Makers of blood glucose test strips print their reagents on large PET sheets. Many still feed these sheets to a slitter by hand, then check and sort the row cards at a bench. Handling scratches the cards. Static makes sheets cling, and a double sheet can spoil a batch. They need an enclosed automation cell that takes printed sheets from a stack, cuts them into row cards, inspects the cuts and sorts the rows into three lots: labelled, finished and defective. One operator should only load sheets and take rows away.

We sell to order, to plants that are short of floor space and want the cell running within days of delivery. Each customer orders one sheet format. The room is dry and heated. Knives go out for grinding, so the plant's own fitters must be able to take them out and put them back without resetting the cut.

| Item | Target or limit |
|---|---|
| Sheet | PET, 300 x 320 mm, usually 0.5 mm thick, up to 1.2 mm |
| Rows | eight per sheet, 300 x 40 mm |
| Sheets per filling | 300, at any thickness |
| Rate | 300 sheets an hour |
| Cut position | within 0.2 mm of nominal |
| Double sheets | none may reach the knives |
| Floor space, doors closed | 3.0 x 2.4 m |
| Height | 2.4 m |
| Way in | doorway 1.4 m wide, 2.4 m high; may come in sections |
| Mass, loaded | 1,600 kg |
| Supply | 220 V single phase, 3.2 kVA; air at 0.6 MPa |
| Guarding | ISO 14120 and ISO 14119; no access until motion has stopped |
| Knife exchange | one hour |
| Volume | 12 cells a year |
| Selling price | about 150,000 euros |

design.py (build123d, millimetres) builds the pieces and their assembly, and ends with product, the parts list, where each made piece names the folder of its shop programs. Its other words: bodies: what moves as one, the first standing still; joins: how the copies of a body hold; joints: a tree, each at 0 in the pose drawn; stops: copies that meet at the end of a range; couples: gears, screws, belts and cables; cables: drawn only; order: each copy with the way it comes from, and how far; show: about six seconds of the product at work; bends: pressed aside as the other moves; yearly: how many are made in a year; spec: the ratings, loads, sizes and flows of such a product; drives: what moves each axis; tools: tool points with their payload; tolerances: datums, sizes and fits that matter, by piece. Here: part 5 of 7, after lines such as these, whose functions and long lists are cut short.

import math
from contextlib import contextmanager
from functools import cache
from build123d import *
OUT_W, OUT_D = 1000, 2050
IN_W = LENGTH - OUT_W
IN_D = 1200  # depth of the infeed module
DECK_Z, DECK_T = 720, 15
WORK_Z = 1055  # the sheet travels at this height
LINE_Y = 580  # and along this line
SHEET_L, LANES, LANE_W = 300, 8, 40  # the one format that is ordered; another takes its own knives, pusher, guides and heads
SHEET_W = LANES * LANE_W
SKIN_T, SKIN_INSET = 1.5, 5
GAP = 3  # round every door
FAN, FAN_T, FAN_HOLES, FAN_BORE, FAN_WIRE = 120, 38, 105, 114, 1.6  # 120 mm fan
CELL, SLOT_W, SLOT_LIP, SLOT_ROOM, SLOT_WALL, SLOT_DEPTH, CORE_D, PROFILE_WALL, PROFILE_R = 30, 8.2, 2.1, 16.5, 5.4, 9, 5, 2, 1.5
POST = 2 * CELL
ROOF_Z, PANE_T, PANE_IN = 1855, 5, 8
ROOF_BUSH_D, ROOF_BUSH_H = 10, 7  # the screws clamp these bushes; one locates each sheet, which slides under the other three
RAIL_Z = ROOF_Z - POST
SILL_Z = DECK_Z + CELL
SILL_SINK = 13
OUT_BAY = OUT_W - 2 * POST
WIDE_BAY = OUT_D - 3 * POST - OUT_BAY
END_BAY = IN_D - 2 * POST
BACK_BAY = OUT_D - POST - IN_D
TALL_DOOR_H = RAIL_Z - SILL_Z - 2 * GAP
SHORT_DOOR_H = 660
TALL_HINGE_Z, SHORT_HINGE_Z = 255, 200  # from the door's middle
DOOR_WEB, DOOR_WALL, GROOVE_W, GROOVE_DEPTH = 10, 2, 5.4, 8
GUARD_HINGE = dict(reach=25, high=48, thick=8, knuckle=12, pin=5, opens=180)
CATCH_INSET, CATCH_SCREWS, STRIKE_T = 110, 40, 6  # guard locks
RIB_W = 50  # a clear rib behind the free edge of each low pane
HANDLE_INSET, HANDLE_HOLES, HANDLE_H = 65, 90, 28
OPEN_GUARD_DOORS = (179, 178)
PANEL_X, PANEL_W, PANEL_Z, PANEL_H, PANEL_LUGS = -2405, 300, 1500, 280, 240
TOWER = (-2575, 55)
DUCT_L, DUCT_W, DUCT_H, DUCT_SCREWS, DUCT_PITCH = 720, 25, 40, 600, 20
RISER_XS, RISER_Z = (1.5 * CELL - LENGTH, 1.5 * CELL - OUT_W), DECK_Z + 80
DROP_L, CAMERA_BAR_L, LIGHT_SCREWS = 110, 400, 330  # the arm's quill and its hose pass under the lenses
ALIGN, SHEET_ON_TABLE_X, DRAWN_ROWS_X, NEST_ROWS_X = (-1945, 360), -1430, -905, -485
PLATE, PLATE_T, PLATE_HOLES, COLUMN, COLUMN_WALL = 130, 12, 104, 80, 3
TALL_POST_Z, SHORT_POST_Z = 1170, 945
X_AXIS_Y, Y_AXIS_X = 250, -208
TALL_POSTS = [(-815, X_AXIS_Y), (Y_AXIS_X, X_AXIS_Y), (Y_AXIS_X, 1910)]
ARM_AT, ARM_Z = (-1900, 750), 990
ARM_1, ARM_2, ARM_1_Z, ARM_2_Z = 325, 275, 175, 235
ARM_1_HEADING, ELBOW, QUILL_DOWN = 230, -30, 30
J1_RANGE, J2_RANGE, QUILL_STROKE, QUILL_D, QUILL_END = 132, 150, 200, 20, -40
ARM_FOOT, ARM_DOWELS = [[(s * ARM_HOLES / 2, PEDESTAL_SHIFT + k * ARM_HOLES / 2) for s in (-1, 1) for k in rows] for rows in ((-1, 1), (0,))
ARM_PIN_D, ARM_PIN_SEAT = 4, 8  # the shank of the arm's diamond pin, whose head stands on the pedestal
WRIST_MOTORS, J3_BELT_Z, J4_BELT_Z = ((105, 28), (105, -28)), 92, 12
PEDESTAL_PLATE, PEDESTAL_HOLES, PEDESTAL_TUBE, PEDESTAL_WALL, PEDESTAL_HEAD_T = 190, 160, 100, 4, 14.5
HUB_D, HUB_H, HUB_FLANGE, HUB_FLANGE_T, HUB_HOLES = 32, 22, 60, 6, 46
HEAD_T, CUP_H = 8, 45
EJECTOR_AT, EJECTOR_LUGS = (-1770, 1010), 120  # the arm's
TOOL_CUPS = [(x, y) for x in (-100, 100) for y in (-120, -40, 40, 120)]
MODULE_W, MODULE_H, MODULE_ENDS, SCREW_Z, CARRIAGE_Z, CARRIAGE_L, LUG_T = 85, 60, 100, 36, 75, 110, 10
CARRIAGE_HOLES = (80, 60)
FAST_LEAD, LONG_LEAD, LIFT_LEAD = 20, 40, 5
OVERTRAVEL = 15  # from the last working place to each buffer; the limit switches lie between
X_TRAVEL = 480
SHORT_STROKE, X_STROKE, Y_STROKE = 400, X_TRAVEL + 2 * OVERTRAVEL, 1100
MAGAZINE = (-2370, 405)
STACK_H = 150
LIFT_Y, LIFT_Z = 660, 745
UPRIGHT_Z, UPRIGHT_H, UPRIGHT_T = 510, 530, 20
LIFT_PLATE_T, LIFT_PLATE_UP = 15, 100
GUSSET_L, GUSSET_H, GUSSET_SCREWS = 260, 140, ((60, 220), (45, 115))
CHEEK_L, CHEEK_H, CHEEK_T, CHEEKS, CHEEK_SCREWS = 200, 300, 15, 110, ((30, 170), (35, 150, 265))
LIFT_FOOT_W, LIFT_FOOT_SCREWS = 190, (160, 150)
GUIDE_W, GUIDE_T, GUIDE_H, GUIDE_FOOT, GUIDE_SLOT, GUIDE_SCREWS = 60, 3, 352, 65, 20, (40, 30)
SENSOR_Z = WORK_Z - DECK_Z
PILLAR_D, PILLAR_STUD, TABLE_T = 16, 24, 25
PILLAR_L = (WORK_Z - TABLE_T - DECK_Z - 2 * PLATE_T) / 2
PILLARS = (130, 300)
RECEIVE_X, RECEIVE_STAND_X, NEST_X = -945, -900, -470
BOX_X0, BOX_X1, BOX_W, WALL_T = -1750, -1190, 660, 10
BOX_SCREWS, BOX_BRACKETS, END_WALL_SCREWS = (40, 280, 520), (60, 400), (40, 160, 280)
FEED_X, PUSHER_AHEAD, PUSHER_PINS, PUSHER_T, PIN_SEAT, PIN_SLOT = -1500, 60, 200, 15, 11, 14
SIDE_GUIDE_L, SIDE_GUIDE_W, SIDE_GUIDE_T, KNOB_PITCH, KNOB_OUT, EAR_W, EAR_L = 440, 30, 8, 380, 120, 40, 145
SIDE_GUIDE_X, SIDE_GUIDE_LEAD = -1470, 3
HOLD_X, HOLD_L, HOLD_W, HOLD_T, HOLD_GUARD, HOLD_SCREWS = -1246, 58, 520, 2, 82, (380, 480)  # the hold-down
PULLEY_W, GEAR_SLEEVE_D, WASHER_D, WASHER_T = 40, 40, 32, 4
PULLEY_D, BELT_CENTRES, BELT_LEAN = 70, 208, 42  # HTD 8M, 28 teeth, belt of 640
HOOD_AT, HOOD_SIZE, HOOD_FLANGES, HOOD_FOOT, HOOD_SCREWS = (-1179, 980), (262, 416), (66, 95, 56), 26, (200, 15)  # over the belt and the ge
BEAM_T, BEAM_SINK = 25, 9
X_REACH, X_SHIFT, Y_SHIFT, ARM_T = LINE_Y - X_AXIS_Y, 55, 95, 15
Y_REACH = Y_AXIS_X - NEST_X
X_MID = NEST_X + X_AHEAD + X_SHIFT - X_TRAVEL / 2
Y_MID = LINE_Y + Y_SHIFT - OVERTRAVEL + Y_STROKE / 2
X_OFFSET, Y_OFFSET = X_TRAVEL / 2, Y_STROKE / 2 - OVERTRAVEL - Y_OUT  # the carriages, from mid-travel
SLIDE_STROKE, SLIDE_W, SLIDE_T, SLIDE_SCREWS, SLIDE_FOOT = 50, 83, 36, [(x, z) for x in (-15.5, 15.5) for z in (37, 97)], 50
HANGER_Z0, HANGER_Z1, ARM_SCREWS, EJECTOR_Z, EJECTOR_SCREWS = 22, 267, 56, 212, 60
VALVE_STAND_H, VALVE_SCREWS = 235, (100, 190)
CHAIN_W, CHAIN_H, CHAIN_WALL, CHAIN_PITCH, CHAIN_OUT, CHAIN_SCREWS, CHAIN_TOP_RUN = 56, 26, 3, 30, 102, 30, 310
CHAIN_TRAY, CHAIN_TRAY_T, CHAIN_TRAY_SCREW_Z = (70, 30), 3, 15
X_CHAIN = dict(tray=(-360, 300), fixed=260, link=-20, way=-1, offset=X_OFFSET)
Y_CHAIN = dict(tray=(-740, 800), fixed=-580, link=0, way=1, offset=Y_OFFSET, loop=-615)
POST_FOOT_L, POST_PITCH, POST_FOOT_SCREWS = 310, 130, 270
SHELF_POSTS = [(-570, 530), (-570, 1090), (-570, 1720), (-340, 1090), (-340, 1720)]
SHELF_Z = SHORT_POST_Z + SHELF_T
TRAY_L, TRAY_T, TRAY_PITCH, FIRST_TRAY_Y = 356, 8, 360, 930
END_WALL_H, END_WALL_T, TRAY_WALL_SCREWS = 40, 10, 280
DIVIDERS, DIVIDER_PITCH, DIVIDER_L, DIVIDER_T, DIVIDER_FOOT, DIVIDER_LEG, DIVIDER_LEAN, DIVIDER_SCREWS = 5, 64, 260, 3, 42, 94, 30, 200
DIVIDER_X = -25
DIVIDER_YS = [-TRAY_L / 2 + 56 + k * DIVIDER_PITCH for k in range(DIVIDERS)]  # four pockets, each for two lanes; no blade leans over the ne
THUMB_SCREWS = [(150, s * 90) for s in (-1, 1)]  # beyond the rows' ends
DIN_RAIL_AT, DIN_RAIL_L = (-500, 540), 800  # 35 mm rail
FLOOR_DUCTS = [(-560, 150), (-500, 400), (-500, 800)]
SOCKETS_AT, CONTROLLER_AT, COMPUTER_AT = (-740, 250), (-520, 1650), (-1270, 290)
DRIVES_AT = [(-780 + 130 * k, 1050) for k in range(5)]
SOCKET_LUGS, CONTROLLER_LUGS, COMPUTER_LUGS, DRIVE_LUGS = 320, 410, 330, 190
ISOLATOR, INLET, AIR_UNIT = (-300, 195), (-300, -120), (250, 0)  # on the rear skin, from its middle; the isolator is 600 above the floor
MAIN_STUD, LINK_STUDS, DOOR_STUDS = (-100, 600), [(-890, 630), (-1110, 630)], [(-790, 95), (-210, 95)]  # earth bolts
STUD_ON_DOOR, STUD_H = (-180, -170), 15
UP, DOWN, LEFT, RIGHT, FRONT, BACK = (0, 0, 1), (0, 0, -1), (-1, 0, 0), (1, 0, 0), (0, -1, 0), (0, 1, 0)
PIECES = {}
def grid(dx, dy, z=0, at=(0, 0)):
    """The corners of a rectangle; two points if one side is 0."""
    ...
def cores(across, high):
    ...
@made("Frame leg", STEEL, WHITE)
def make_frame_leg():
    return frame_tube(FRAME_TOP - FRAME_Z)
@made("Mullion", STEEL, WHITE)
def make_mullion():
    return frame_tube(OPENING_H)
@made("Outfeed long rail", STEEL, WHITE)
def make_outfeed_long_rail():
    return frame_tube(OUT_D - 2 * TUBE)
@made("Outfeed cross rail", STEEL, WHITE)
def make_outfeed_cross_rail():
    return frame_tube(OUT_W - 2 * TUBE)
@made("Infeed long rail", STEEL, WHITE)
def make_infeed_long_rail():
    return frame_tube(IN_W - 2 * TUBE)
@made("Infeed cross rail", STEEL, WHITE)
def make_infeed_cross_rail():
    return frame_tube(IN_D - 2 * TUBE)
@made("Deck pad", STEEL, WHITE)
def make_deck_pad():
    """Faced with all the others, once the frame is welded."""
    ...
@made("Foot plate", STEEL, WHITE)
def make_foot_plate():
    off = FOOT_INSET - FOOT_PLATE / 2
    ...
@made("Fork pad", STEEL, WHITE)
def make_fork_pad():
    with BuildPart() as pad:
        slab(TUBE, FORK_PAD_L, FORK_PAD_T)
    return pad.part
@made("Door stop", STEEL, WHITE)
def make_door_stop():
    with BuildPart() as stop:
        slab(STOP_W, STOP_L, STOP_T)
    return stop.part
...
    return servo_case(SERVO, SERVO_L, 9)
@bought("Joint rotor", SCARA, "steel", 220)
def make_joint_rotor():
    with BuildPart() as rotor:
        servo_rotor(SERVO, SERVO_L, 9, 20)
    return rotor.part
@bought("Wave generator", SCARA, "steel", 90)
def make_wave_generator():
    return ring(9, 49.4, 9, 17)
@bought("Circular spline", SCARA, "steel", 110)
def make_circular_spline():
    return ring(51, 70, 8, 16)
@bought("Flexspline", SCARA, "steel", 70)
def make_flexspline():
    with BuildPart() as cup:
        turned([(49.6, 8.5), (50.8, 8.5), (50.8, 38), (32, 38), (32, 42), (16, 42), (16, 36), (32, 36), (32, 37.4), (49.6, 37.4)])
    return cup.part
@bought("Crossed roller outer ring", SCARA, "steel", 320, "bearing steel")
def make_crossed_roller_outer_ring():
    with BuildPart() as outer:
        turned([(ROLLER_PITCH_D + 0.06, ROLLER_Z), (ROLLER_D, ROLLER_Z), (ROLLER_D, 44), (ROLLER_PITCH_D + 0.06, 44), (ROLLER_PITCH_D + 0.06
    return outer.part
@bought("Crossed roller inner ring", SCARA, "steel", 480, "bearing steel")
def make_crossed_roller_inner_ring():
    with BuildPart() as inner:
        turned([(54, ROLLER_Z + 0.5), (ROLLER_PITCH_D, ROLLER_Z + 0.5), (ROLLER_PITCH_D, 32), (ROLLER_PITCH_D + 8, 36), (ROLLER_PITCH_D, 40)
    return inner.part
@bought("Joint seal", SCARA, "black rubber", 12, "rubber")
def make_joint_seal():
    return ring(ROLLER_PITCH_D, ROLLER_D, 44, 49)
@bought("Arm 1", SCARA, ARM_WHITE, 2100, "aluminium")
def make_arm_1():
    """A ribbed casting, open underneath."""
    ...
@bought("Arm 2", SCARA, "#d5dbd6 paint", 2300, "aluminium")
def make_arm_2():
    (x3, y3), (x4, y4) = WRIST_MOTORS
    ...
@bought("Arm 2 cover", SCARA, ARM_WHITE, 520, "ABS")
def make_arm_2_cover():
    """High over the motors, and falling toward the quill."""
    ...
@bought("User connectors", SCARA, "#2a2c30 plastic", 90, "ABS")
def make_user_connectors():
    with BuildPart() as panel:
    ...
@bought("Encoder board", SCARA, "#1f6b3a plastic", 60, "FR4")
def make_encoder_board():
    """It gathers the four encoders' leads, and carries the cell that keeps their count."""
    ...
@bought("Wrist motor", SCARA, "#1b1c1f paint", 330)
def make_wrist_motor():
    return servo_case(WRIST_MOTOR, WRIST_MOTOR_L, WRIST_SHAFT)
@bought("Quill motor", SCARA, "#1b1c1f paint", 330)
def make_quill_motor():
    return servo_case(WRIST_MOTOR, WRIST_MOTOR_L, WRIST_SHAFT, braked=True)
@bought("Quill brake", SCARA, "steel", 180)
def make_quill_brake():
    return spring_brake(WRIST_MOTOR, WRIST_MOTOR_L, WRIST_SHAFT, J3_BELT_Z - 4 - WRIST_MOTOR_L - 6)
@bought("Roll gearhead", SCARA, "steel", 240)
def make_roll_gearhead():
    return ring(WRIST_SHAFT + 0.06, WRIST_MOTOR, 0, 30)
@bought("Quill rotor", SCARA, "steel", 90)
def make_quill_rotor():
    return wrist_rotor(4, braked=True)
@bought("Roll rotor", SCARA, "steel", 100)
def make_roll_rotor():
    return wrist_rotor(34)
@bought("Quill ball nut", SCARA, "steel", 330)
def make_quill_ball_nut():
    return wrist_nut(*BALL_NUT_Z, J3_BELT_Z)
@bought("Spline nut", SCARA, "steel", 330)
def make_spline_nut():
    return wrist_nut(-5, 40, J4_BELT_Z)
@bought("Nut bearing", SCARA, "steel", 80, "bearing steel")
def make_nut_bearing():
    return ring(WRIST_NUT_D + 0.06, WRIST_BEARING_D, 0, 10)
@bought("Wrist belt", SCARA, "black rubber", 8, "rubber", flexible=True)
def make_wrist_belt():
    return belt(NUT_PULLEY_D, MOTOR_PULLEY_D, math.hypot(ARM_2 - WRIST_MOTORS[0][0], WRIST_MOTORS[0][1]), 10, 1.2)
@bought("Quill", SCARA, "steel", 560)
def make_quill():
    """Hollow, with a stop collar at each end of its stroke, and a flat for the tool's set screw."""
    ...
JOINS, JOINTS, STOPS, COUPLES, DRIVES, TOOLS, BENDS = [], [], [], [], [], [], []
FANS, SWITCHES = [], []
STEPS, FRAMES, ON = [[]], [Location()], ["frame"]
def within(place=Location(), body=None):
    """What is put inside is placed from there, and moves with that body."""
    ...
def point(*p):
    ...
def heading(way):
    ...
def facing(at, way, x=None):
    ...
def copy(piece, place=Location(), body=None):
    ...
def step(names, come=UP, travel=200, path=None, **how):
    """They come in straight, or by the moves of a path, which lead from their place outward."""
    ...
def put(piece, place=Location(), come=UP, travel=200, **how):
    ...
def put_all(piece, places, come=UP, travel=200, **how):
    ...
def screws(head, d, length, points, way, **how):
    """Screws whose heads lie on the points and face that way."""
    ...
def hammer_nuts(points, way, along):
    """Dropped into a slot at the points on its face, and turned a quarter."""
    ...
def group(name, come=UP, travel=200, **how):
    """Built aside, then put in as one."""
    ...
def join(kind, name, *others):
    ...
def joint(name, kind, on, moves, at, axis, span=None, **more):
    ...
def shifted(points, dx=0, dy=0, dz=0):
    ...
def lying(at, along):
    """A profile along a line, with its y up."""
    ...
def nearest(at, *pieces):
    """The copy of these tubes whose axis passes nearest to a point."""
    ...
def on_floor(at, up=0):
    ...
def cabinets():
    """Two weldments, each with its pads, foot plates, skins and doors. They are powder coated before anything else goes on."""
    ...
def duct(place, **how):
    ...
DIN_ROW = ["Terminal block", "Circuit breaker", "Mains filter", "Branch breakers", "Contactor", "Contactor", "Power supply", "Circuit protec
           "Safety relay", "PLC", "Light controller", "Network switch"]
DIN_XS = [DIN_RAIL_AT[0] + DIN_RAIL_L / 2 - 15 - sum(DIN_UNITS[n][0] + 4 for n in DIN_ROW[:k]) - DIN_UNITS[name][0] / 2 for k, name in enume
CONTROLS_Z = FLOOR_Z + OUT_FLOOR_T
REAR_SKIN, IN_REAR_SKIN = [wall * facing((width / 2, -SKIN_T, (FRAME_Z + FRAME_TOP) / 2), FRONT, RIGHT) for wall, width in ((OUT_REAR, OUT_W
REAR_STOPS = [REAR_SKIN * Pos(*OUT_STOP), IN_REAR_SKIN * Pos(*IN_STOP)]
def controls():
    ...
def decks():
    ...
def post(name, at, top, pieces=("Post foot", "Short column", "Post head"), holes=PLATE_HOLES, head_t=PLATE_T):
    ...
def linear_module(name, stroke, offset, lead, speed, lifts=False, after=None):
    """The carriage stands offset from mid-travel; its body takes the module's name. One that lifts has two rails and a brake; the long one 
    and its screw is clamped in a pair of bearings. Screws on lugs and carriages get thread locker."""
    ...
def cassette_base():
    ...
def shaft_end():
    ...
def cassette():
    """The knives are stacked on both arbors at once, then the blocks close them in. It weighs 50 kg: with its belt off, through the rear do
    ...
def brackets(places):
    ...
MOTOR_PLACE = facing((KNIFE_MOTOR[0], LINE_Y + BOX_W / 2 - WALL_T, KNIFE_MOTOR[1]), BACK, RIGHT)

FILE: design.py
def feed_table():
    for at in FEED_POSTS:
        post(f"feed leg at {-at[0]:g}", at, SHORT_POST_Z)
    put("Box end wall", facing((BOX_X0 + 3, LINE_Y, DECK_Z), RIGHT, BACK))
    with within(Pos(FEED_X, LINE_Y, SHORT_POST_Z)):
        linear_module("feed", SHORT_STROKE, OVERTRAVEL - SHORT_STROKE / 2, FAST_LEAD, 500)
        with within(Pos(OVERTRAVEL - SHORT_STROKE / 2, 0, CARRIAGE_Z), "feed"):
            pusher = put("Pusher")
            screws("Cap", 6, 16, grid(*CARRIAGE_HOLES, PUSHER_T - 7), UP)
            for pin in put_all("Pusher pin", [Pos(p) for p in grid(0, PUSHER_PINS, PUSHER_T - PIN_SEAT, (PUSHER_AHEAD, 0))], travel=40):
                join("press", pin, pusher)
    inside = BOX_W / 2 - WALL_T
    put("Box front wall", facing((BOX_X0, LINE_Y - inside, DECK_Z), FRONT, RIGHT), FRONT)
    with group("rear wall with motor", travel=400):
        put("Box rear wall", facing((BOX_X0, LINE_Y + BOX_W / 2, DECK_Z), FRONT, RIGHT))
        with within(MOTOR_PLACE):
            step([copy("Knife motor"), copy("Knife motor shaft", body="knife motor")], DOWN, 100)
            put_all("Washer M6", [Pos(p) for p in shifted(GEARBOX_SCREWS, dz=WALL_T)], travel=20)
            screws("Cap", 6, 20, shifted(GEARBOX_SCREWS, dz=WALL_T + WASHER_M6), UP)
    for s, way in ((-1, FRONT), (1, BACK)):
        screws("Button", 5, 20, [(BOX_X0 + 3 + WALL_T / 2, LINE_Y + s * BOX_W / 2, DECK_Z + z) for z in END_WALL_SCREWS], way)
    brackets(BOX_BRACKET_PLACES)
    with within(Pos(BOX_X0, LINE_Y, WORK_Z - PLATE_T)):
        put("Feed table", come=LEFT, travel=60)
        screws("Cap", 5, 16, shifted(TABLE_TOP_SCREWS, dz=-6), UP)
        put_all("Side guide", [Pos(SIDE_GUIDE_X - BOX_X0, 0, PLATE_T) * Rot(Z=turn) * Pos(0, SHEET_W / 2 + 0.5) for turn in (0, 180)])
        put_all("Star knob", [Pos(p) for p in shifted(KNOBS, dz=PLATE_T + SIDE_GUIDE_T)], travel=40)
    with within(Pos(HOLD_X, LINE_Y, WORK_Z)):
        put_all("Washer M6", [Pos(p) for p in HOLD_POINTS], travel=20)
        put("Hold-down", Pos(Z=WASHER_M6))
        screws("Button", 6, 16, shifted(HOLD_POINTS, dz=WASHER_M6 + HOLD_T), UP)


def knife_belt():
    with within(MOTOR_PLACE, "knife motor"):
        joint("knife motor", "hinge", "frame", "knife motor", (0, 0, 0), UP)
        wheel = put("Motor pulley", Pos(Z=MOTOR_SHOULDER), travel=60)
        with within(Pos(Z=MOTOR_SHOULDER + PULLEY_W)):
            shaft_end()
    band = copy("Knife belt", MOTOR_PLACE * Pos(Z=MOTOR_SHOULDER + (PULLEY_W - BELT_W) / 2) * Rot(Z=BELT_LEAN - 90))
    STEPS[-1].append({"put": [band], "in_place": "wound"})  # it is endless, and slides on with the motor's pulley
    COUPLES.append(dict(follows="knife motor", drive="lower arbor", between=[wheel, "Clutch pulley-1"], belt=band))
    DRIVES.append(dict(joint="lower arbor", by=["Knife motor-1", "Knife motor shaft-1"], rated=22, peak=25, speed=1320, brake=False))  # the clutch sets the peak
    put("Belt hood", facing((*HOOD_AT, DECK_Z + HOOD_SIZE[1] / 2), FRONT, RIGHT), path=[(0, 50, 0), (0, 0, 500)])
    screws("Button", 6, 12, HOOD_FOOT_SCREWS, UP)


def sheet_magazine():
    platform_z = WORK_Z - STACK_H
    carriage_z = platform_z - PLATE_T - LIFT_PLATE_UP
    face_y = LIFT_Y - CARRIAGE_Z
    with group("sheet lift", travel=900):
        with within(Pos(*LIFT_FOOT_AT, DECK_Z)):
            put("Lift foot")
            put_all("Lift cheek", [facing((x - CHEEK_T / 2, -CHEEK_L / 2, PLATE_T), RIGHT, BACK) for x, _, _ in grid(CHEEKS, 0)])
            screws("Cap", 6, 20, shifted(CHEEK_FOOT_SCREWS, dz=7), DOWN)
        with within(facing((MAGAZINE[0], LIFT_Y + UPRIGHT_T, UPRIGHT_Z), FRONT, RIGHT)):
            put("Lift upright")
            screws("Cap", 6, 25, shifted(UPRIGHT_SCREWS, dz=-7), UP)
        with within(facing((MAGAZINE[0], LIFT_Y, LIFT_Z), FRONT, UP)):
            linear_module("lift", SHORT_STROKE, carriage_z - LIFT_Z, LIFT_LEAD, 50, lifts=True, after={"j1": 80, "j2": -70})
    screws("Cap", 8, 25, grid(*LIFT_FOOT_SCREWS, DECK_Z + PLATE_T, LIFT_FOOT_AT), UP)
    with within(body="lift"):
        with group("platform", FRONT, 100):
            put("Lift gusset", facing((MAGAZINE[0] + LIFT_PLATE_T / 2, face_y - LIFT_PLATE_T, platform_z - PLATE_T), LEFT, FRONT))
            with within(facing((MAGAZINE[0], face_y, carriage_z), FRONT, RIGHT)):
                put("Lift plate", come=DOWN)
                screws("Cap", 6, 20, [(0, LIFT_PLATE_UP - z, 7) for z in GUSSET_SCREWS[1]], DOWN)
            put("Lift platform", Pos(*MAGAZINE, platform_z - PLATE_T))
            screws("Cap", 6, 20, [(MAGAZINE[0], face_y - LIFT_PLATE_T - y, platform_z - 7) for y in GUSSET_SCREWS[0]], UP)
        with within(facing((MAGAZINE[0], face_y, carriage_z), FRONT, RIGHT)):
            screws("Cap", 6, 25, grid(*CARRIAGE_HOLES[::-1], LIFT_PLATE_T), UP)
    for place in GUIDE_PLACES:
        with within(place):
            put("Magazine guide")
            screws("Button", 6, 16, grid(0, GUIDE_SCREWS[1], GUIDE_T, (GUIDE_SCREWS[0], 0)), UP)
    with within(GUIDE_PLACES[1]):
        put("Stack sensor", facing((GUIDE_T, 0, SENSOR_Z), RIGHT), RIGHT, 30)
    with within(body="lift"):
        stack = put("Sheet stack", Pos(*MAGAZINE, platform_z))
        join("rests", stack, "Lift platform-1")
    in_guide = facing((GUIDE_T, 0, SENSOR_Z), RIGHT, BACK)
    for place in GUIDE_PLACES[2:4]:
        with within(place):
            _, lip = step([copy("Separator plug", in_guide), copy("Separator lip", in_guide)], RIGHT, 30)
            BENDS.append([lip, stack])
    for place in GUIDE_PLACES[4:]:
        with within(place):
            put("Separator nozzle", in_guide, RIGHT, 30)
    TOOLS.append(dict(on="Lift platform-1", at=[*MAGAZINE, platform_z], payload_kg=48))  # 300 sheets of 1.2

def stand(at):
    """Two plates and two tiers of pillars, each screwed into the one below."""
    for tier in range(2):
        z = DECK_Z + tier * (PLATE_T + PILLAR_L)
        put("Stand plate", Pos(*at, z))
        put_all("Pillar", [Pos(p) for p in grid(*PILLARS, z + PLATE_T, at)], travel=40)


def tables():
    table_z = WORK_Z - TABLE_T
    stand(ALIGN)
    with within(Pos(*ALIGN, table_z)):
        put("Alignment table")
        screws("Cap", 8, 16, grid(*PILLARS, TABLE_T - BACKLIGHT_T - BEAM_SINK), UP)
        put("Backlight", Pos(Z=TABLE_T - BACKLIGHT_T), travel=40)
        screws("Cap", 5, 20, BACKLIGHT_SCREWS, DOWN)
    stand((RECEIVE_STAND_X, LINE_Y))
    with within(Pos(RECEIVE_X, LINE_Y, table_z)):
        put("Row table", come=RIGHT, travel=100)
        screws("Cap", 8, 30, shifted(TABLE_SCREWS, dz=-BEAM_SINK), UP)


def row_magazines():
    for k, at in enumerate(SHELF_POSTS):
        with within(Pos(*at, DECK_Z)):
            with group(f"shelf support {k + 1}"):
                put("Shelf foot")
                put_all("Shelf post", [Pos(p) for p in grid(0, POST_PITCH, PLATE_T)])
                screws("Cap", 6, 20, shifted(SHELF_POST_SCREWS, dz=7), DOWN)
            screws("Cap", 8, 25, grid(0, POST_FOOT_SCREWS, PLATE_T), UP)
    with group("shelf"):
        put("Shelf", Pos(*SHELF_MIDDLE, SHORT_POST_Z))
        put_all("Nest wall", [facing((NEST_X, y + UPRIGHT_T / 2, SHELF_Z), FRONT, RIGHT) for _, y, _ in grid(0, PILLARS[1], at=(0, LINE_Y))])
        screws("Cap", 6, 25, shifted(NEST_FOOT_SCREWS, dz=SHORT_POST_Z), DOWN)
    screws("Cap", 6, 16, spots([Pos(*at, SHELF_Z - 6.5) for at in SHELF_POSTS], SHELF_POST_SCREWS), UP)
    with within(Pos(NEST_X, LINE_Y, WORK_Z - TABLE_T)):
        put("Row table")
        screws("Cap", 8, 30, shifted(TABLE_SCREWS, dz=-BEAM_SINK), UP)
    for k, y in enumerate(TRAY_YS):
        with within(Pos(NEST_X, y, SHELF_Z)):
            with group(("labelled", "finished", "defective")[k] + " magazine"):
                put("Magazine tray")
                put("Magazine wall", facing((TRAY_WALL_POINTS[0][0] - END_WALL_T / 2, 0, TRAY_T), RIGHT, BACK))
                screws("Button", 5, 20, TRAY_WALL_POINTS, DOWN)
                dividers = []
                for at in DIVIDER_YS:
                    dividers.append(put("Divider", Pos(DIVIDER_X, at, TRAY_T), (0, 1, 1), 100))
                    screws("Countersunk", 4, 10, shifted(DIVIDER_HOLES, DIVIDER_X, at, TRAY_T), UP)
            cards = put_all("Row cards", [Pos(NEST_ROWS_X - NEST_X, at + LANE_W / 2, TRAY_T + DIVIDER_T) for at in DIVIDER_YS[:-1]], RIGHT, 300)
            for name, divider in zip(cards, dividers):
                join("rests", name, divider)
            put_all("Thumb screw", [Pos(*p, TRAY_T) for p in THUMB_SCREWS], travel=40)


def pickup(name, arm, shift, reach, level, head_turn):
    """On a carriage: arm, hanger, air slide and a head with two cups for each row."""
    slide = name + " pickup"
    head_at = Pos(shift, reach, ARM_T / 2 - level) * Rot(Z=180 * (reach > 0))
    with within(Pos(Z=CARRIAGE_Z), name):
        with group(slide):
            put(arm)
            with within(head_at):
                with within(facing((0, SLIDE_T / 2 + PLATE_T, 0), FRONT, RIGHT)):
                    put("Hanger", travel=60)
                    screws("Cap", 6, 20, grid(ARM_SCREWS, 0, PLATE_T - 7, (0, level)), UP)
                    put("Ejector block", Pos(0, EJECTOR_Z, PLATE_T), travel=60)
                    screws("Cap", 4, 12, grid(EJECTOR_SCREWS, 0, PLATE_T + 4, (0, EJECTOR_Z)), UP)
                body, rod = step([copy("Slide body"), copy("Slide rod", body=slide)], FRONT, 80)
                screws("Cap", 5, 20, [(x, SLIDE_T / 2 + PLATE_T, z) for x, z in SLIDE_SCREWS], BACK)
                joint(slide, "slide", name, slide, (0, 0, 0), UP, (-SLIDE_STROKE, 0))
                with within(body=slide):
                    head = put("Row head", Pos(Z=-HEAD_T) * Rot(Z=head_turn), DOWN, 60)
                    screws("Cap", 5, 16, grid(SLIDE_FOOT, 0, -HEAD_T), DOWN)
                    put_all("Vacuum cup", [Rot(Z=head_turn) * Pos(*p, -HEAD_T) for p in ROW_CUPS], DOWN, 40)
                TOOLS.append(dict(on=head, at=point(0, 0, -HEAD_T - CUP_H), payload_kg=0.5))
        screws("Cap", 6, 16, grid(*CARRIAGE_HOLES, ARM_T - 7), UP)
    STOPS.extend(dict(joint=slide, at=at, between=[rod, body]) for at in (-SLIDE_STROKE, 0))
    DRIVES.append(dict(joint=slide, by=[body, rod], rated=140, peak=188, speed=300, brake=False))


X_PLACE, Y_PLACE = Pos(X_MID, X_AXIS_Y, TALL_POST_Z), Pos(Y_AXIS_X, Y_MID, TALL_POST_Z + BEAM_T) * Rot(Z=-90)


def energy_chain(name, letter, chain):
    """From the beam's underside at mid-travel: the tray, and the chain between it and the arm."""
    turn, arm_top = Rot(Z=90 - 90 * chain["way"]), BEAM_T + CARRIAGE_Z + ARM_T
    put(letter + " chain tray", Pos(0, PLATE / 2), BACK, 40)
    screws("Button", 5, 12, shifted(tray_screws(chain), dy=CHAIN_TRAY_T), BACK)
    fixed, moving = Pos(chain["fixed"], CHAIN_OUT, CHAIN_TRAY_T) * turn, Pos(chain["offset"] + chain["link"], CHAIN_OUT, arm_top) * turn
    step([copy(letter + " chain run", fixed), copy("Chain bend", moving, name)], path=[(0, 0, 2), (0, 100, 0)] if chain["way"] > 0 else [(0, 0, 2), (0, 60, 0), (-500, 0, 0), (0, 0, 200)])
    on_tray = [fixed]
    if "loop" in chain:
        on_tray.append(Pos(chain["loop"], CHAIN_OUT, CHAIN_TRAY_T) * Rot(Z=180))
        put("Chain loop", on_tray[-1])
    for place in on_tray:
        with within(place):
            screws("Button", 4, 12, grid(0, CHAIN_SCREWS, CHAIN_WALL), UP)
            put_all("Nut M4", [facing(p, DOWN) for p in grid(0, CHAIN_SCREWS, -CHAIN_TRAY_T)], DOWN, 30)
    with within(moving, name):
        screws("Button", 4, 12, grid(0, CHAIN_SCREWS, CHAIN_WALL), UP)


def transfers():
    for k, at in enumerate(TALL_POSTS):
        post(f"tall post {k + 1}", at, TALL_POST_Z, ("Post foot", "Tall column", "Post head"))
    with within(X_PLACE):
        put("X beam")
        screws("Cap", 8, 25, grid(PLATE_HOLES, PLATE_HOLES, BEAM_T - BEAM_SINK, (TALL_POSTS[0][0] - X_MID, 0)), UP)
    with within(Pos(*TALL_POSTS[2], TALL_POST_Z)):
        with group("rear bearer"):
            put("Rear bearer")
            with within(facing((VALVE_STAND_X - PLATE_T / 2, 0, BEAM_T), RIGHT, BACK)):
                put("Valve stand", come=BACK)
            screws("Cap", 6, 30, grid(0, VALVE_SCREWS[0], 7, (VALVE_STAND_X, 0)), DOWN)
    put("Y beam", Y_PLACE)
    screws("Cap", 8, 50, [p for at in TALL_POSTS[1:] for p in grid(PLATE_HOLES, PLATE_HOLES, TALL_POST_Z + 2 * BEAM_T - BEAM_SINK, at)], UP)
    with within(X_PLACE * Pos(Z=BEAM_T)):
        linear_module("x transfer", X_STROKE, X_OFFSET, FAST_LEAD, 1000)
        with within(Pos(X_OFFSET)):
            pickup("x transfer", "X arm", -X_SHIFT, X_REACH, ARM_LEVELS[0], 0)
    with within(Y_PLACE * Pos(Z=BEAM_T)):
        linear_module("y transfer", Y_STROKE, Y_OFFSET, LONG_LEAD, 900, after={"x transfer": -X_TRAVEL})
        with within(Pos(Y_OFFSET)):
            pickup("y transfer", "Y arm", Y_SHIFT, -Y_REACH, ARM_LEVELS[1], 90)
    for place, name, letter, chain in ((X_PLACE, "x transfer", "X", X_CHAIN), (Y_PLACE, "y transfer", "Y", Y_CHAIN)):
        with within(place):
            energy_chain(name, letter, chain)
    with within(Pos(*TALL_POSTS[2], TALL_POST_Z) * facing((VALVE_STAND_X + PLATE_T / 2, 0, BEAM_T + VALVE_SCREWS[1]), RIGHT, BACK)):
        put("Valve terminal", travel=40)
        screws("Cap", 5, 12, grid(VALVE_SCREWS[0], 0, 4), UP)


ARM_BASE = Pos(*ARM_AT, ARM_Z)
ARM_1_PLACE = ARM_BASE * Pos(Z=ARM_1_Z) * Rot(Z=ARM_1_HEADING)
ARM_2_PLACE = ARM_1_PLACE * Pos(ARM_1, 0, ARM_2_Z - ARM_1_Z) * Rot(Z=ELBOW)
QUILL_PLACE = ARM_2_PLACE * Pos(ARM_2, 0, -QUILL_DOWN) * Rot(Z=-ARM_1_HEADING - ELBOW)


def geared_joint(name, place, housing, output, ratio, rated, speed):
    """Servo, strain wave gear, crossed roller bearing and seal, about the motor's flange."""
    rotor_body = name + " rotor"
    with within(place):
        motor, rotor = copy("Joint motor", body=housing), copy("Joint rotor", body=rotor_body)
        wave, flex = copy("Wave generator", body=rotor_body), copy("Flexspline", body=output)
        rest = [copy(piece, body=housing) for piece in ("Circular spline", "Crossed roller outer ring", "Joint seal")] + [copy("Crossed roller inner ring", body=output)]
        at = point(0, 0, 0)
    joint(rotor_body, "hinge", housing, rotor_body, at, UP)
    COUPLES.append(dict(follows=rotor_body, drive=name, ratio=ratio, between=[wave, flex], unit=True))
    DRIVES.append(dict(joint=name, by=[motor, rotor], rated=rated, peak=2.2 * rated, speed=speed, brake=False))
    return [motor, rotor, wave, flex, *rest]


def scara():
    post("pedestal", PEDESTAL_AT, ARM_Z, ("Pedestal foot", "Pedestal column", "Pedestal head"), PEDESTAL_HOLES, PEDESTAL_HEAD_T)
    for (piece, seat), p in zip((("Dowel", PLATE_T), ("Arm diamond pin", ARM_PIN_SEAT)), shifted(ARM_DOWELS, *ARM_AT, ARM_Z)):
        join("press", put(piece, Pos(p) * Pos(Z=-seat) * Rot(Z=90), travel=40), "Pedestal head-1")
    put("Arm ejector", Pos(*EJECTOR_AT, DECK_Z))
    screws("Cap", 6, 16, grid(EJECTOR_LUGS, 0, DECK_Z + 4, EJECTOR_AT), UP)
    turn = 270 - ARM_1_HEADING  # to the middle of its range, straight to the front
    joint("j1", "hinge", "frame", "arm 1", ARM_1_PLACE.position, UP, (turn - J1_RANGE, turn + J1_RANGE))
    joint("j2", "hinge", "arm 1", "arm 2", ARM_2_PLACE.position, UP, (-ELBOW - J2_RANGE, J2_RANGE - ELBOW))
    for name, middle, reach, between in (("j1", turn, J1_RANGE, ["Arm 1-1", "Arm base-1"]), ("j2", -ELBOW, J2_RANGE, ["Arm 2-1", "Arm 1-1"])):
        STOPS.extend(dict(joint=name, at=middle + s * reach, between=between) for s in (-1, 1))
    parts = [copy("Arm base", ARM_BASE), copy("Encoder board", ARM_BASE * facing((53, 75, 60), LEFT, BACK)), copy("Arm 1", ARM_1_PLACE, "arm 1")]
    parts += geared_joint("j1", ARM_1_PLACE * Pos(Z=-JOINT_H), "frame", "arm 1", -80, 34, 420)
    parts += geared_joint("j2", ARM_2_PLACE * Pos(Z=J2_FLANGE_Z) * Rot(X=180), "arm 2", "arm 1", 50, 25, 600)
    with within(ARM_2_PLACE, "arm 2"):
        parts += [copy("Arm 2"), copy("Arm 2 cover"), copy("User connectors", Pos(38, 0, COVER_H)), *[copy("Nut bearing", Pos(ARM_2, 0, z)) for z in (-4, BALL_NUT_Z[0])]]
        (x3, y3), (x4, y4) = WRIST_MOTORS
        j3_at, j4_at = Pos(x3, y3, J3_BELT_Z - 4), Pos(x4, y4, J4_BELT_Z + 46) * Rot(X=180)
        j3 = [copy("Quill motor", j3_at), copy("Quill rotor", j3_at, "j3 rotor")]
        j4 = [copy("Wrist motor", j4_at), copy("Roll rotor", j4_at, "j4 rotor")]
        ball_nut, spline_nut = copy("Quill ball nut", Pos(ARM_2), "j3 nut"), copy("Spline nut", Pos(ARM_2), "spline nut")
        belts = [copy("Wrist belt", Pos(ARM_2, 0, z + 1) * Rot(Z=math.degrees(math.atan2(y, x - ARM_2)))) for (x, y), z in zip(WRIST_MOTORS, (J3_BELT_Z, J4_BELT_Z))]
        parts += [*j3, *j4, ball_nut, spline_nut, *belts, copy("Quill brake", j3_at), copy("Roll gearhead", j4_at)]
        joint("j4", "hinge", "arm 2", "spline nut", (ARM_2, 0, 0), UP, (-360, 360))
        joint("j3", "slide", "spline nut", "quill", (ARM_2, 0, 0), UP, (QUILL_DOWN - QUILL_STROKE, QUILL_DOWN))
        for name, at in (("j3 nut", (ARM_2, 0)), ("j3 rotor", (x3, y3)), ("j4 rotor", (x4, y4))):
            joint(name, "hinge", "arm 2", name, (*at, 0), UP)
    quill = copy("Quill", QUILL_PLACE, "quill")
    step(parts + [quill], travel=300)
    screws("Cap", 8, 20, shifted(ARM_FOOT, *ARM_AT, ARM_Z + 10), UP)
    STOPS.extend([dict(joint="j3", at=QUILL_DOWN, between=[quill, spline_nut]), dict(joint="j3", at=QUILL_DOWN - QUILL_STROKE, between=[quill, ball_nut])])
    COUPLES.extend([dict(follows="j3 nut", drive="j3", ratio=-360 / 40, between=[ball_nut, quill], unit=True),
                    dict(follows="j3 rotor", drive="j3 nut", between=[j3[1], ball_nut], belt=belts[0]),
                    dict(follows="j4 rotor", drive="j4", between=[j4[1], spline_nut], belt=belts[1])])
    DRIVES.extend([dict(joint="j3", by=j3, rated=110, peak=300, speed=1100, brake=True, **{"with": "j4"}), dict(joint="j4", by=j4, rated=3, peak=9, speed=2000, brake=False)])
    with within(QUILL_PLACE * Pos(Z=QUILL_END), "quill"):
        with group("sheet head", DOWN, 35):
            head = put("Sheet head", Pos(Z=-HEAD_T))
            put("Tool hub")
            screws("Cap", 5, 12, shifted(HUB_SCREWS, dz=HUB_FLANGE_T), UP)
            put_all("Vacuum cup", [Pos(*p, -HEAD_T) for p in TOOL_CUPS], DOWN, 40)
            put("Vacuum distributor", Pos(Z=-HEAD_T), DOWN, 40)
        screws("Set", 5, 6, [(QUILL_D / 2 + 5, 0, HUB_SET_Z)], RIGHT)  # with thread locker
        TOOLS.insert(0, dict(on=head, at=point(0, 0, -HEAD_T - CUP_H), payload_kg=2))


TALL_MID_Z, SHORT_MID_Z = (SILL_Z + RAIL_Z) / 2, RAIL_Z - GAP - SHORT_DOOR_H / 2
TALL_HINGES, SHORT_HINGES = [[mid - z, mid + z] for mid, z in ((TALL_MID_Z, TALL_HINGE_Z), (SHORT_MID_Z, SHORT_HINGE_Z))]

def slot_cover(profile, start, along, length):
    name = f"Slot cover {round(length)}"
    PIECES[name] = dict(bought=f"slot cover strip for slot 8, PVC, cut to {round(length)}", finish="black plastic", material="PVC", grams=round(length / 55, 1), flexible=True)
    join("snap", put(name, facing(start, along, Vector(BACK).cross(Vector(along))), FRONT, 20), profile)


def post_covers(x, top, hinges=()):
    """Up one slot of a post, between the hinges."""
    profile = nearest(point(x, CELL, top), "Corner post", "Mid post", "Wide mid post")
    gap = GUARD_HINGE["high"] / 2 + 0.5
    ends = [DECK_Z, *[z + s * gap for z in hinges for s in (-1, 1)], top]
    for z0, z1 in zip(ends[::2], ends[1::2]):
        slot_cover(profile, (x, 0, z0), UP, math.floor(z1 - z0))


def sill_run(bays, sills, post_piece):
    """Sills and mid posts from left to right: each post is screwed to the sill before it."""
    z, names = DECK_Z + CELL / 2, []
    for k, ((start, width), piece) in enumerate(zip(bays, sills)):
        names.append(put(piece, lying((start, CELL / 2, z), RIGHT)))
        if k == 0:
            screws("Cap", 6, 35, [(POST_SINK, CELL / 2, z)], LEFT, path=[(-80, 0, 0), (0, 0, 1200)])
        wide = POST if k == len(bays) - 1 and post_piece != "end" or post_piece == "Wide mid post" else CELL
        if k < len(bays) - 1 or post_piece == "end":
            put("Mid post" if post_piece == "end" else post_piece, Pos(start + width + wide / 2, CELL, DECK_Z))
        screws("Cap", 6, 35, [(start + width + CELL - SLOT_DEPTH, CELL / 2, z)], RIGHT, path=[(80, 0, 0), (0, 0, 1200)])
    return names


def sills_down(bays):
    screws("Button", 6, 30, [(start + x, CELL / 2, SILL_Z - SILL_SINK) for start, width in bays for x in sill_screws(width)], UP)


def pane(piece, bay, height, rib=None):
    """It stands in the sill's slot, and a wedge at each side presses it against the outer lips."""
    inner = (CELL - SLOT_W) / 2 + PANE_T
    glass = put(piece, facing((bay[0] + bay[1] / 2, inner, PANE_Z + height / 2), FRONT, RIGHT), travel=1200)
    kind, length = ("Long wedge", LONG_WEDGE) if height > SHORT_DOOR_H else ("Short wedge", SHORT_WEDGE)
    for x, place in ((bay[0], Pos(Z=length) * Rot(Y=180)), (sum(bay), Location())):
        wedge = put(kind, Pos(x, inner, SILL_Z + 2) * place, travel=1200)
        join("clamp", wedge, glass, nearest(point(x, CELL, SILL_Z), "Corner post", "Mid post", "Wide mid post"))
    if rib:
        join("glue", put(rib, Pos(bay[0] + bay[1] / 2, inner + RIB_W / 2, PANE_Z + height - PANE_T)), glass)  # solvent cement


def head_rail(piece, span, posts=(), backward=False):
    z = RAIL_Z + CELL
    name = put(piece, lying((span - POST, CELL / 2, z), LEFT) if backward else lying((POST, CELL / 2, z), RIGHT), travel=100)
    for x, way in ((POST_SINK, LEFT), (span - POST_SINK, RIGHT)):
        screws("Cap", 6, 35, [(x, CELL / 2, z + d) for _, d in cores(1, 2)], way)
    if posts:
        screws("Cap", 6, 35, [(x, CELL / 2, ROOF_Z - POST_SINK) for x in posts], UP)
    return name


def camera_stations(beam, depth, stations):
    for x, y, cameras in stations:
        with within(Pos(x)):
            with group(f"camera station at {-x}", travel=400):
                put(beam, lying((0, CELL, RAIL_Z + CELL), BACK))
                put("Drop post", Pos(0, y, RAIL_Z - DROP_L), DOWN)
                screws("Cap", 6, 35, grid(0, CELL, ROOF_Z - POST_SINK, (0, y)), UP)
                under = RAIL_Z - DROP_L - POST
                put("Camera bar", lying((0, y - CAMERA_BAR_L / 2, under + CELL), BACK), DOWN)
                screws("Cap", 6, 35, grid(0, CELL, under + POST_SINK, (0, y)), DOWN)
                with within(facing((0, y, under), DOWN, BACK)):
                    hammer_nuts(grid(LIGHT_SCREWS, 0), UP, RIGHT)
                    put("Bar light", travel=40)
                    screws("Cap", 5, 16, grid(LIGHT_SCREWS, 0, LUG), UP)
                for along in cameras:
                    with within(facing((-CELL / 2, y + along, under + 1.5 * CELL), LEFT, FRONT)):
                        hammer_nuts([(0, 0, 0)], UP, RIGHT)
                        put("Camera" if len(cameras) > 1 else "Wide camera", travel=50)
                        screws("Cap", 5, 12, [(0, 0, 4)], UP)
            for at, way in ((SLOT_DEPTH, FRONT), (depth - SLOT_DEPTH, BACK)):
                screws("Cap", 6, 35, [(0, at, RAIL_Z + CELL + d) for _, d in cores(1, 2)], way)


def door_switch(x):
    with within(facing((x, CELL, RAIL_Z + CELL / 2), BACK, LEFT)):
        hammer_nuts(grid(CATCH_SCREWS, 0), UP, RIGHT)
        switch = put("Door switch", travel=30)
        SWITCHES.append(FRAMES[-1])
        screws("Cap", 5, 16, grid(CATCH_SCREWS, 0, LUG), UP)
    return switch


def guard_door(name, edge, hand, width, bar, glass, tall=False, angle=0, lift_off=False, after=None):
    """Hinged on the post whose edge is given; hand 1 reaches to the right of it."""
    height, mid_z, hinge_z, stiles = (TALL_DOOR_H, TALL_MID_Z, TALL_HINGE_Z, "Tall") if tall else (SHORT_DOOR_H, SHORT_MID_Z, SHORT_HINGE_Z, "Short")
    off, catch_x, leaf = GUARD_HINGE["thick"], width - CATCH_INSET, "Lift-off" if lift_off else "Hinge"
    switch = door_switch(edge + hand * (GAP + catch_x))
    pin = (edge + hand * GAP / 2, -off, mid_z)
    joint(name, "hinge", "frame", name, pin, (0, 0, -hand), (-angle, GUARD_HINGE["opens"] - angle), lifts_off=lift_off, **({"after": after} if after else {}))
    closed = Pos(pin) * Rot(Y=90 - 90 * hand)
    swung = closed * Rot(Z=-angle)
    holes = lambda s, y: [(s * x, y, z + k * hinge_z) for k in (-1, 1) for x, z in HINGE_HOLES]
    both = lambda piece, place, body=None: [copy(piece, place * Pos(Z=k * hinge_z), body) for k in (-1, 1)]

    def leaf_frame():
        with within(swung * Pos(GAP / 2, off + CELL / 2), name):
            put(stiles + " hinge stile", Pos(CELL / 2))
            put_all(bar, [facing((CELL if s > 0 else width - CELL, 0, s * (height - CELL) / 2), (s, 0, 0), (0, 0, -s)) for s in (-1, 1)], RIGHT, 60)
            put(glass, facing((width / 2, PANE_T / 2, 0), FRONT, RIGHT), RIGHT, width)
            put(stiles + " stile", Pos(width - CELL / 2) * Rot(Z=180), RIGHT, 60)
            for x, way in (((CELL - DOOR_WEB) / 2, LEFT), (width - (CELL - DOOR_WEB) / 2, RIGHT)):
                screws("Cap", 6, 35, [(x, 0, s * (height - CELL) / 2) for s in (-1, 1)], way)
            with within(facing((width - HANDLE_INSET, -PANE_T / 2, 0), FRONT, RIGHT)):
                put("Door handle", travel=40)
                screws("Button", 5, 16, grid(0, HANDLE_HOLES, -PANE_T), DOWN)
            with within(facing((catch_x, CELL / 2, hand * (height - CELL) / 2), BACK, RIGHT)):
                strike = put("Door strike", travel=30)
                screws("Countersunk", 5, 16, grid(CATCH_SCREWS, 0, STRIKE_T), UP)  # with thread locker; the plugs are driven into their sockets
        STOPS.append(dict(joint=name, at=-angle, between=[strike, switch]))

    with within(closed):
        hammer_nuts(holes(-1, off), FRONT, UP)
    if angle:
        fixed = step(both(leaf + " post leaf", closed), FRONT, 40)
        with within(closed):
            screws("Countersunk", 5, 16, holes(-1, 0), FRONT)
        with group(name, path=[(0, 0, 25), (0, -200, 0)]):
            leaf_frame()
            with within(swung, name):
                moving = step(both(leaf + " door leaf", Location()), FRONT, 40)
                screws("Countersunk", 5, 16, holes(1, 0), FRONT)
    else:
        with group(name, FRONT, 100):
            leaf_frame()
        fixed, moving = both(leaf + " post leaf", closed), both(leaf + " door leaf", closed, name)
        step(fixed + moving, FRONT, 40)
        for s, body in ((-1, "frame"), (1, name)):
            with within(closed, body):
                screws("Countersunk", 5, 16, holes(s, 0), FRONT)
    STOPS.append(dict(joint=name, at=GUARD_HINGE["opens"] - angle, between=[moving[0], fixed[0]]))


def door_pair(name, bay, width, bar, glass, tall=False):
    guard_door(name + " left", bay[0], 1, width, bar, glass, tall)
    guard_door(name + " right", bay[0] + bay[1], -1, width, bar, glass, tall)


def corner_post(wall):
    put("Corner post", wall * Pos(CELL, CELL, DECK_Z))


def guard():
    sills, rails = {}, {}
    in_right = Pos(-OUT_W, 0) * Rot(Z=90)
    for wall in (IN_FRONT, in_right, IN_REAR, IN_END):
        corner_post(wall)
    for key, wall, panes in (("front", IN_FRONT, ()), ("rear", IN_REAR, IN_BAYS[1:])):
        with within(wall):
            sills[key] = sill_run(IN_BAYS, ["Infeed sill"] * 3, "Mid post")
            sills_down(IN_BAYS)
            for bay in panes:
                pane("Infeed rear pane", bay, FULL_PANE_H)
            rails[key] = head_rail("Infeed top rail", IN_W, IN_MID_POSTS, backward=bool(panes))
    with within(IN_END):
        bay = (POST, END_BAY)
        sills["end"] = sill_run([bay], ["End sill"], None)
        sills_down([bay])
        pane("End low pane", bay, LOW_PANE_H, "End pane rib")
        rails["end"] = head_rail("End top rail", IN_D)
    with within(in_right):
        head_rail("End top rail", IN_D)
    camera_stations("Infeed roof beam", IN_D, IN_STATIONS)

    bay = (POST, OUT_BAY)
    with group("outfeed guard front", travel=300):
        corner_post(OUT_FRONT), corner_post(OUT_SIDE)
        with within(OUT_FRONT):
            sills["out front"] = sill_run([bay], ["Outfeed sill"], None)
            rails["out front"] = head_rail("Outfeed top rail", OUT_W)
    corner_post(OUT_REAR), corner_post(OUT_BACK)
    with within(OUT_FRONT):
        sills_down([bay])
    with within(OUT_SIDE):
        sills["side"] = sill_run(SIDE_BAYS, ["Wide sill", "Outfeed sill"], "Wide mid post")
        sills_down(SIDE_BAYS)
        for piece, rib, low in zip(("Wide low pane", "Low pane"), ("Wide pane rib", "Pane rib"), SIDE_BAYS):
            pane(piece, low, LOW_PANE_H, rib)
        rails["side"] = head_rail("Side top rail", OUT_D, [POST + WIDE_BAY + CELL + x for x, _ in cores(2, 1)])
    with within(OUT_REAR):
        sills["out rear"] = sill_run([bay], ["Outfeed sill"], None)
        sills_down([bay])
        pane("Outfeed rear pane", bay, FULL_PANE_H)
        rails["out rear"] = head_rail("Outfeed top rail", OUT_W, backward=True)
    with within(OUT_BACK):
        back = (POST, BACK_BAY)
        sills["back"] = sill_run([back], ["Back sill"], "end")
        sills_down([back])
        pane("Back pane", back, FULL_PANE_H)
        rails["back"] = head_rail("Back top rail", OUT_D, [POST + BACK_BAY + CELL / 2])
    camera_stations("Outfeed roof beam", OUT_D, OUT_STATIONS)

    for x in RISER_XS:
        with within(facing((x, POST, RISER_Z + DUCT_L / 2), BACK, UP)):
            hammer_nuts(grid(DUCT_SCREWS, 0), UP, RIGHT)
            duct(Location(), path=[(0, 0, 15), (1200, 0, 0)])
            screws("Button", 5, 10, grid(DUCT_SCREWS, 0, 2), UP)
    with within(Pos(PANEL_X, CELL, PANEL_Z)):
        lugs = grid(PANEL_LUGS, 0, RAIL_Z + CELL / 2 - PANEL_Z)
        hammer_nuts(lugs, BACK, RIGHT)
        front = lambda x, z: facing((x, PANEL_DEPTH[0], z), FRONT, RIGHT)
        step([copy("Panel case"), copy("Touch screen", front(*SCREEN_AT)), *[copy(piece, front(x, BUTTONS_Z)) for piece, x in zip(("Stop button", "Push button", "Push button"), BUTTON_XS)]], BACK, 60)
        screws("Cap", 5, 16, shifted(lugs, dy=LUG), BACK)

    with within(IN_FRONT):
        second, third = OPEN_GUARD_DOORS
        for k, (glass, angle, after) in enumerate((("Panel door pane", 0, {"infeed guard 3": -third, "infeed guard 2": -second}),
                                                   ("Infeed door pane", second, {"infeed guard 3": -third}), ("Infeed door pane", third, None))):
            guard_door(f"infeed guard {k + 1}", IN_BAYS[k][0], 1, IN_DOOR_W, "Infeed door bar", glass, True, angle, True, after)
    with within(IN_END):
        door_pair("end guard", (POST, END_BAY), END_DOOR_W, "End door bar", "End door pane")
    with within(OUT_FRONT):
        door_pair("outfeed guard", bay, OUT_DOOR_W, "Outfeed door bar", "Outfeed door pane", True)
    with within(OUT_SIDE):
        door_pair("near side guard", SIDE_BAYS[0], WIDE_DOOR_W, "Wide door bar", "Wide door pane")
        door_pair("far side guard", SIDE_BAYS[1], OUT_DOOR_W, "Outfeed door bar", "Short door pane")

    with within(IN_REAR):  # to the knives' belt and the cassette's rear screws
        guard_door("slitter guard", sum(IN_BAYS[0]), -1, IN_DOOR_W, "Infeed door bar", "Infeed door pane", True)
    on_rails = shifted(sum(IN_ROOF_SLOTS, []), dz=ROOF_Z)
    hammer_nuts(on_rails, UP, RIGHT)
    with group("roof with tower light"):
        put("Infeed roof", Pos(Z=ROOF_Z))
        with within(Pos(*TOWER, ROOF_Z + PANE_T)):
            step([copy("Tower base"), *[copy(f"{colour} lamp", Pos(Z=TOWER_TIER_Z + k * TOWER_TIER)) for k, colour in enumerate(("Green", "Yellow", "Red"))]], travel=40)
            put("Lock nut M20", facing((0, 0, -PANE_T), DOWN), DOWN, 30)
    put("Roof hatch", Pos(Z=ROOF_Z))
    put("Outfeed roof", Pos(Z=ROOF_Z))
    for d, length, points in ((6, 20, shifted(sum(IN_ROOF_POSTS, OUT_ROOF_POSTS), dz=ROOF_Z)), (5, 12, on_rails)):
        put_all("Roof bush", [Pos(p) for p in points], travel=20)
        screws("Button", d, length, shifted(points, dz=ROOF_BUSH_H), UP)
    return sills, rails


def slot_covers(sills, rails):
    """Black strips close every slot of the outer faces."""
    walls = dict(zip(("front", "rear", "end", "out front", "side", "out rear", "back"), IN_WALLS + OUT_WALLS))
    hinges = {"front": (TALL_HINGES, ()), "end": (SHORT_HINGES,) * 2, "out front": (TALL_HINGES,) * 2, "side": (SHORT_HINGES,) * 2}
    for key, (wall, bays) in walls.items():
        left, right = hinges.get(key, ((), ()))
        end = sum(bays[-1])
        with within(wall):
            post_covers(CELL / 2, ROOF_Z), post_covers(1.5 * CELL, ROOF_Z, left)
            if key != "back":
                post_covers(end + CELL / 2, ROOF_Z, right), post_covers(end + 1.5 * CELL, ROOF_Z)
            for (start, width), (following, _) in zip(bays, bays[1:] + [(end + CELL * (key == "back"), 0)]):
                for k in range(round((following - start - width) / CELL)):
                    post_covers(start + width + (k + 0.5) * CELL, RAIL_Z, TALL_HINGES if (key, start) == ("rear", POST) else left)
            for (start, width), name in zip(bays, sills[key]):
                slot_cover(name, (start, 0, DECK_Z + CELL / 2), RIGHT, math.floor(width))
            for _, d in cores(1, 2):
                slot_cover(rails[key], (POST, 0, RAIL_Z + CELL + d), RIGHT, end - POST)


cabinets()
controls()
decks()
cassette_base()
feed_table()
sheet_magazine()
tables()
row_magazines()
transfers()
cassette()
knife_belt()
scara()
slot_covers(*guard())


# ---------------------------------------------------------------- cables and air tubes
# Plugs, push-in fittings and the ties that hold the looms to the beams are left out

CABLES = []
POWER, SIGNAL, MOTOR, AIR_BLUE, AIR_GREEN, AIR_CLEAR = "black rubber", "#55585c rubber", "#d9701e rubber", "#1d9fd0 plastic", "#a4d63c plastic", "#dfe5e8 plastic"
NETWORK, EARTH, SAFETY = "#5b3d8c rubber", "#4f8a2c rubber", "#e8c41c rubber"
HIGH_Z, UNDER_BEAM_Z, LOFT_Z, LOFT_Y, CHANNEL_X = 420, 1105, 1740, 175, -900  # where the looms run
TUBE_ARCH, TUBE_BOW = 25, 90  # the slack in each cup's tube, which its slide's stroke takes up


def bends(d, *corners):
    """Points and headings along straight runs, with round bends between them."""
    at = [Vector(point(*p)) for p in corners]
    at = [p for k, p in enumerate(at) if k == 0 or (p - at[k - 1]).length > 0.1]
    ways = [(b - a).normalized() for a, b in zip(at, at[1:])]
    room = [(b - a).length * (0.98 if k in (0, len(ways) - 1) and len(ways) > 1 else 0.49) for k, (a, b) in enumerate(zip(at, at[1:]))]
    found = [(at[0], ways[0])]
    for k, (before, after) in enumerate(zip(ways, ways[1:])):
        cut = min(4 * d * math.tan(math.radians(before.get_angle(after)) / 2), room[k], room[k + 1])
        found += [(at[k + 1] - before * cut, before), (at[k + 1] + after * cut, after)] if cut > 1 else []
    return [[ON[-1], [round(v, 2) for v in p], [round(v, 4) for v in way]] for p, way in found + [(at[-1], ways[-1])]]


def via(p, way):
    return [[ON[-1], point(*p), heading(Vector(way).normalized())]]


def cable(d, finish, through):
    CABLES.append(dict(d=d, finish=finish, through=through))


def lead(d, finish, *corners):
    cable(d, finish, bends(d, *corners))


def terminal(k, side, along=0):
    """On the step of a unit on the rail; side 1 is toward the rear."""
    _, long, high = DIN_UNITS[DIN_ROW[k]]
    return DIN_XS[k] + along, DIN_RAIL_AT[1] + side * (long / 2 - 7), CONTROLS_Z + 0.7 * high


def into_duct(start, duct_at, d):
    """From a terminal, over and down, through the duct's nearest slot."""
    last = DUCT_L // DUCT_PITCH // 2 - 1
    x, y = duct_at[0] + DUCT_PITCH * max(-last, min(last, round((start[0] - duct_at[0]) / DUCT_PITCH))), duct_at[1]
    beside, over, inside = y + math.copysign(40, start[1] - y), max(start[2] + 5 * d, CONTROLS_Z + 70), CONTROLS_Z + DUCT_H / 2
    return [start, (*start[:2], over), (x, beside, over), (x, beside, inside), (x, y, inside)]


def cabinet_wiring():
    terminals, breaker, mains_filter, branches, contactor, second, supply, protector, relay, plc, lights, network = range(len(DIN_ROW))
    front, rear = FLOOR_DUCTS[1:]
    with within(REAR_SKIN):
        x, y = INLET
        lead(11, POWER, (x, -400, 500), (x, -400, 110), (x, y, 110), (x, y, -110), (x, ISOLATOR[1] - 15, -110), (x, ISOLATOR[1] - 15, -55 - SKIN_T))
        switched = [point(x, ISOLATOR[1] + 15, z) for z in (-55 - SKIN_T, -900)]
    lead(11, POWER, *switched, (switched[1][0], terminal(terminals, 1)[1], switched[1][2]), terminal(terminals, 1))
    for a, b, side, d in ((terminals, breaker, -1, 7), (breaker, mains_filter, 1, 7), (mains_filter, branches, -1, 7), (branches, contactor, 1, 7), (contactor, second, -1, 7),
                          (branches, supply, 1, 5), (supply, protector, -1, 6), (protector, relay, 1, 4), (protector, plc, 1, 4), (protector, lights, 1, 4), (protector, network, 1, 4),
                          (relay, second, -1, 4), (relay, contactor, -1, 4), (relay, plc, -1, 4), (plc, network, -1, 4)):
        shift = 5 * (b % 3 - 1)
        lead(d, POWER if d > 4 else "#2457a8 rubber", *into_duct(terminal(a, side, shift - 4), (front, rear)[side > 0], d), *into_duct(terminal(b, side, 5), (front, rear)[side > 0], d)[::-1])
    for k, (x, y) in enumerate(DRIVES_AT):
        face = y - DRIVE_LUGS / 2 + 10
        for source, d, finish, z in ((second, 6, POWER, CONTROLS_Z + 140), (relay, 4, SAFETY, CONTROLS_Z + 125), (plc, 5, NETWORK, CONTROLS_Z + 110), (protector, 4, SIGNAL, CONTROLS_Z + 152)):
            start = terminal(source, 1, 4 * k - 8)
            lead(d, finish, start, (*start[:2], z), (start[0], rear[1], z), (x, face - 50, z), (x, face, z))
    face, top = CONTROLLER_AT[1] - 175, CONTROLS_Z + 42
    for source, d, finish, x in ((branches, 8, POWER, -340), (relay, 5, SAFETY, -585), (network, 5, NETWORK, -680)):
        start = terminal(source, 1, -8)
        lead(d, finish, start, (*start[:2], HIGH_Z), (x, face - 60, HIGH_Z), (x, face - 60, CONTROLS_Z + 120), (x, face, CONTROLS_Z + 120))
    start = terminal(branches, -1, 25)
    lead(7, POWER, start, (*start[:2], 290), (start[0], SOCKETS_AT[1], 290), (-520, SOCKETS_AT[1], 290), (-520, SOCKETS_AT[1], top - 20), (SOCKETS_AT[0] + SOCKET_LUGS / 2 - 10, SOCKETS_AT[1], top - 20))
    for source, finish, y in ((protector, POWER, 350), (network, NETWORK, 380)):
        start = terminal(source, -1, -10)
        lead(5, finish, start, (*start[:2], 330), (-1050, y, 330), (-1050, y, 240), (COMPUTER_AT[0] + COMPUTER_LUGS / 2 - 12, y, 240))
    for k, place in enumerate(REAR_STOPS):
        with within(place):
            start, clear_of_skin = point(0, 0, -40 - SKIN_T), point(0, 0, -130)
        end = terminal(relay, 1, 12 + 5 * k)
        lead(5, SAFETY, start, clear_of_skin, (end[0], *clear_of_skin[1:]), (*end[:2], start[2]), end)
    for start, end in ((terminal(terminals, 1, 30), on_floor(MAIN_STUD, STUD_H)), [on_floor(at, STUD_H) for at in LINK_STUDS]):
        lead(4, EARTH, start, (*start[:2], 260), (*end[:2], 260), end)
    for at in LINK_STUDS:
        lead(4, EARTH, on_floor(at, STUD_H), (*at, DECK_Z - DECK_T - STUD_H))
    for k, (name, leaf, hand) in enumerate(FANS):
        with within(leaf, name):
            on_door, stud = via((-FAN / 2, 0, FAN_T / 2), LEFT), via((STUD_ON_DOOR[0], hand * STUD_ON_DOOR[1], SKIN_T + STUD_H), UP)
        cable(4, EARTH, stud + bends(4, ((-900, -110)[k], 95, 540), (*DOOR_STUDS[k], 400), on_floor(DOOR_STUDS[k], STUD_H)))
        x, plug = (-880, -150)[k], (SOCKETS_AT[0] - 100 + 160 * k, SOCKETS_AT[1])
        cable(5, POWER, on_door + bends(5, (x, 70, 590), (x, 130, 600), (*plug, 420), (*plug, top)))


def down_through(hole, k=4):
    """A place in a grommet, and the level at which that lead goes on below."""
    x, y = hole[0] + 11 * (k % 3 - 1), hole[1] + 11 * (k // 3 - 1)
    return x, y, HIGH_Z + 12 * k
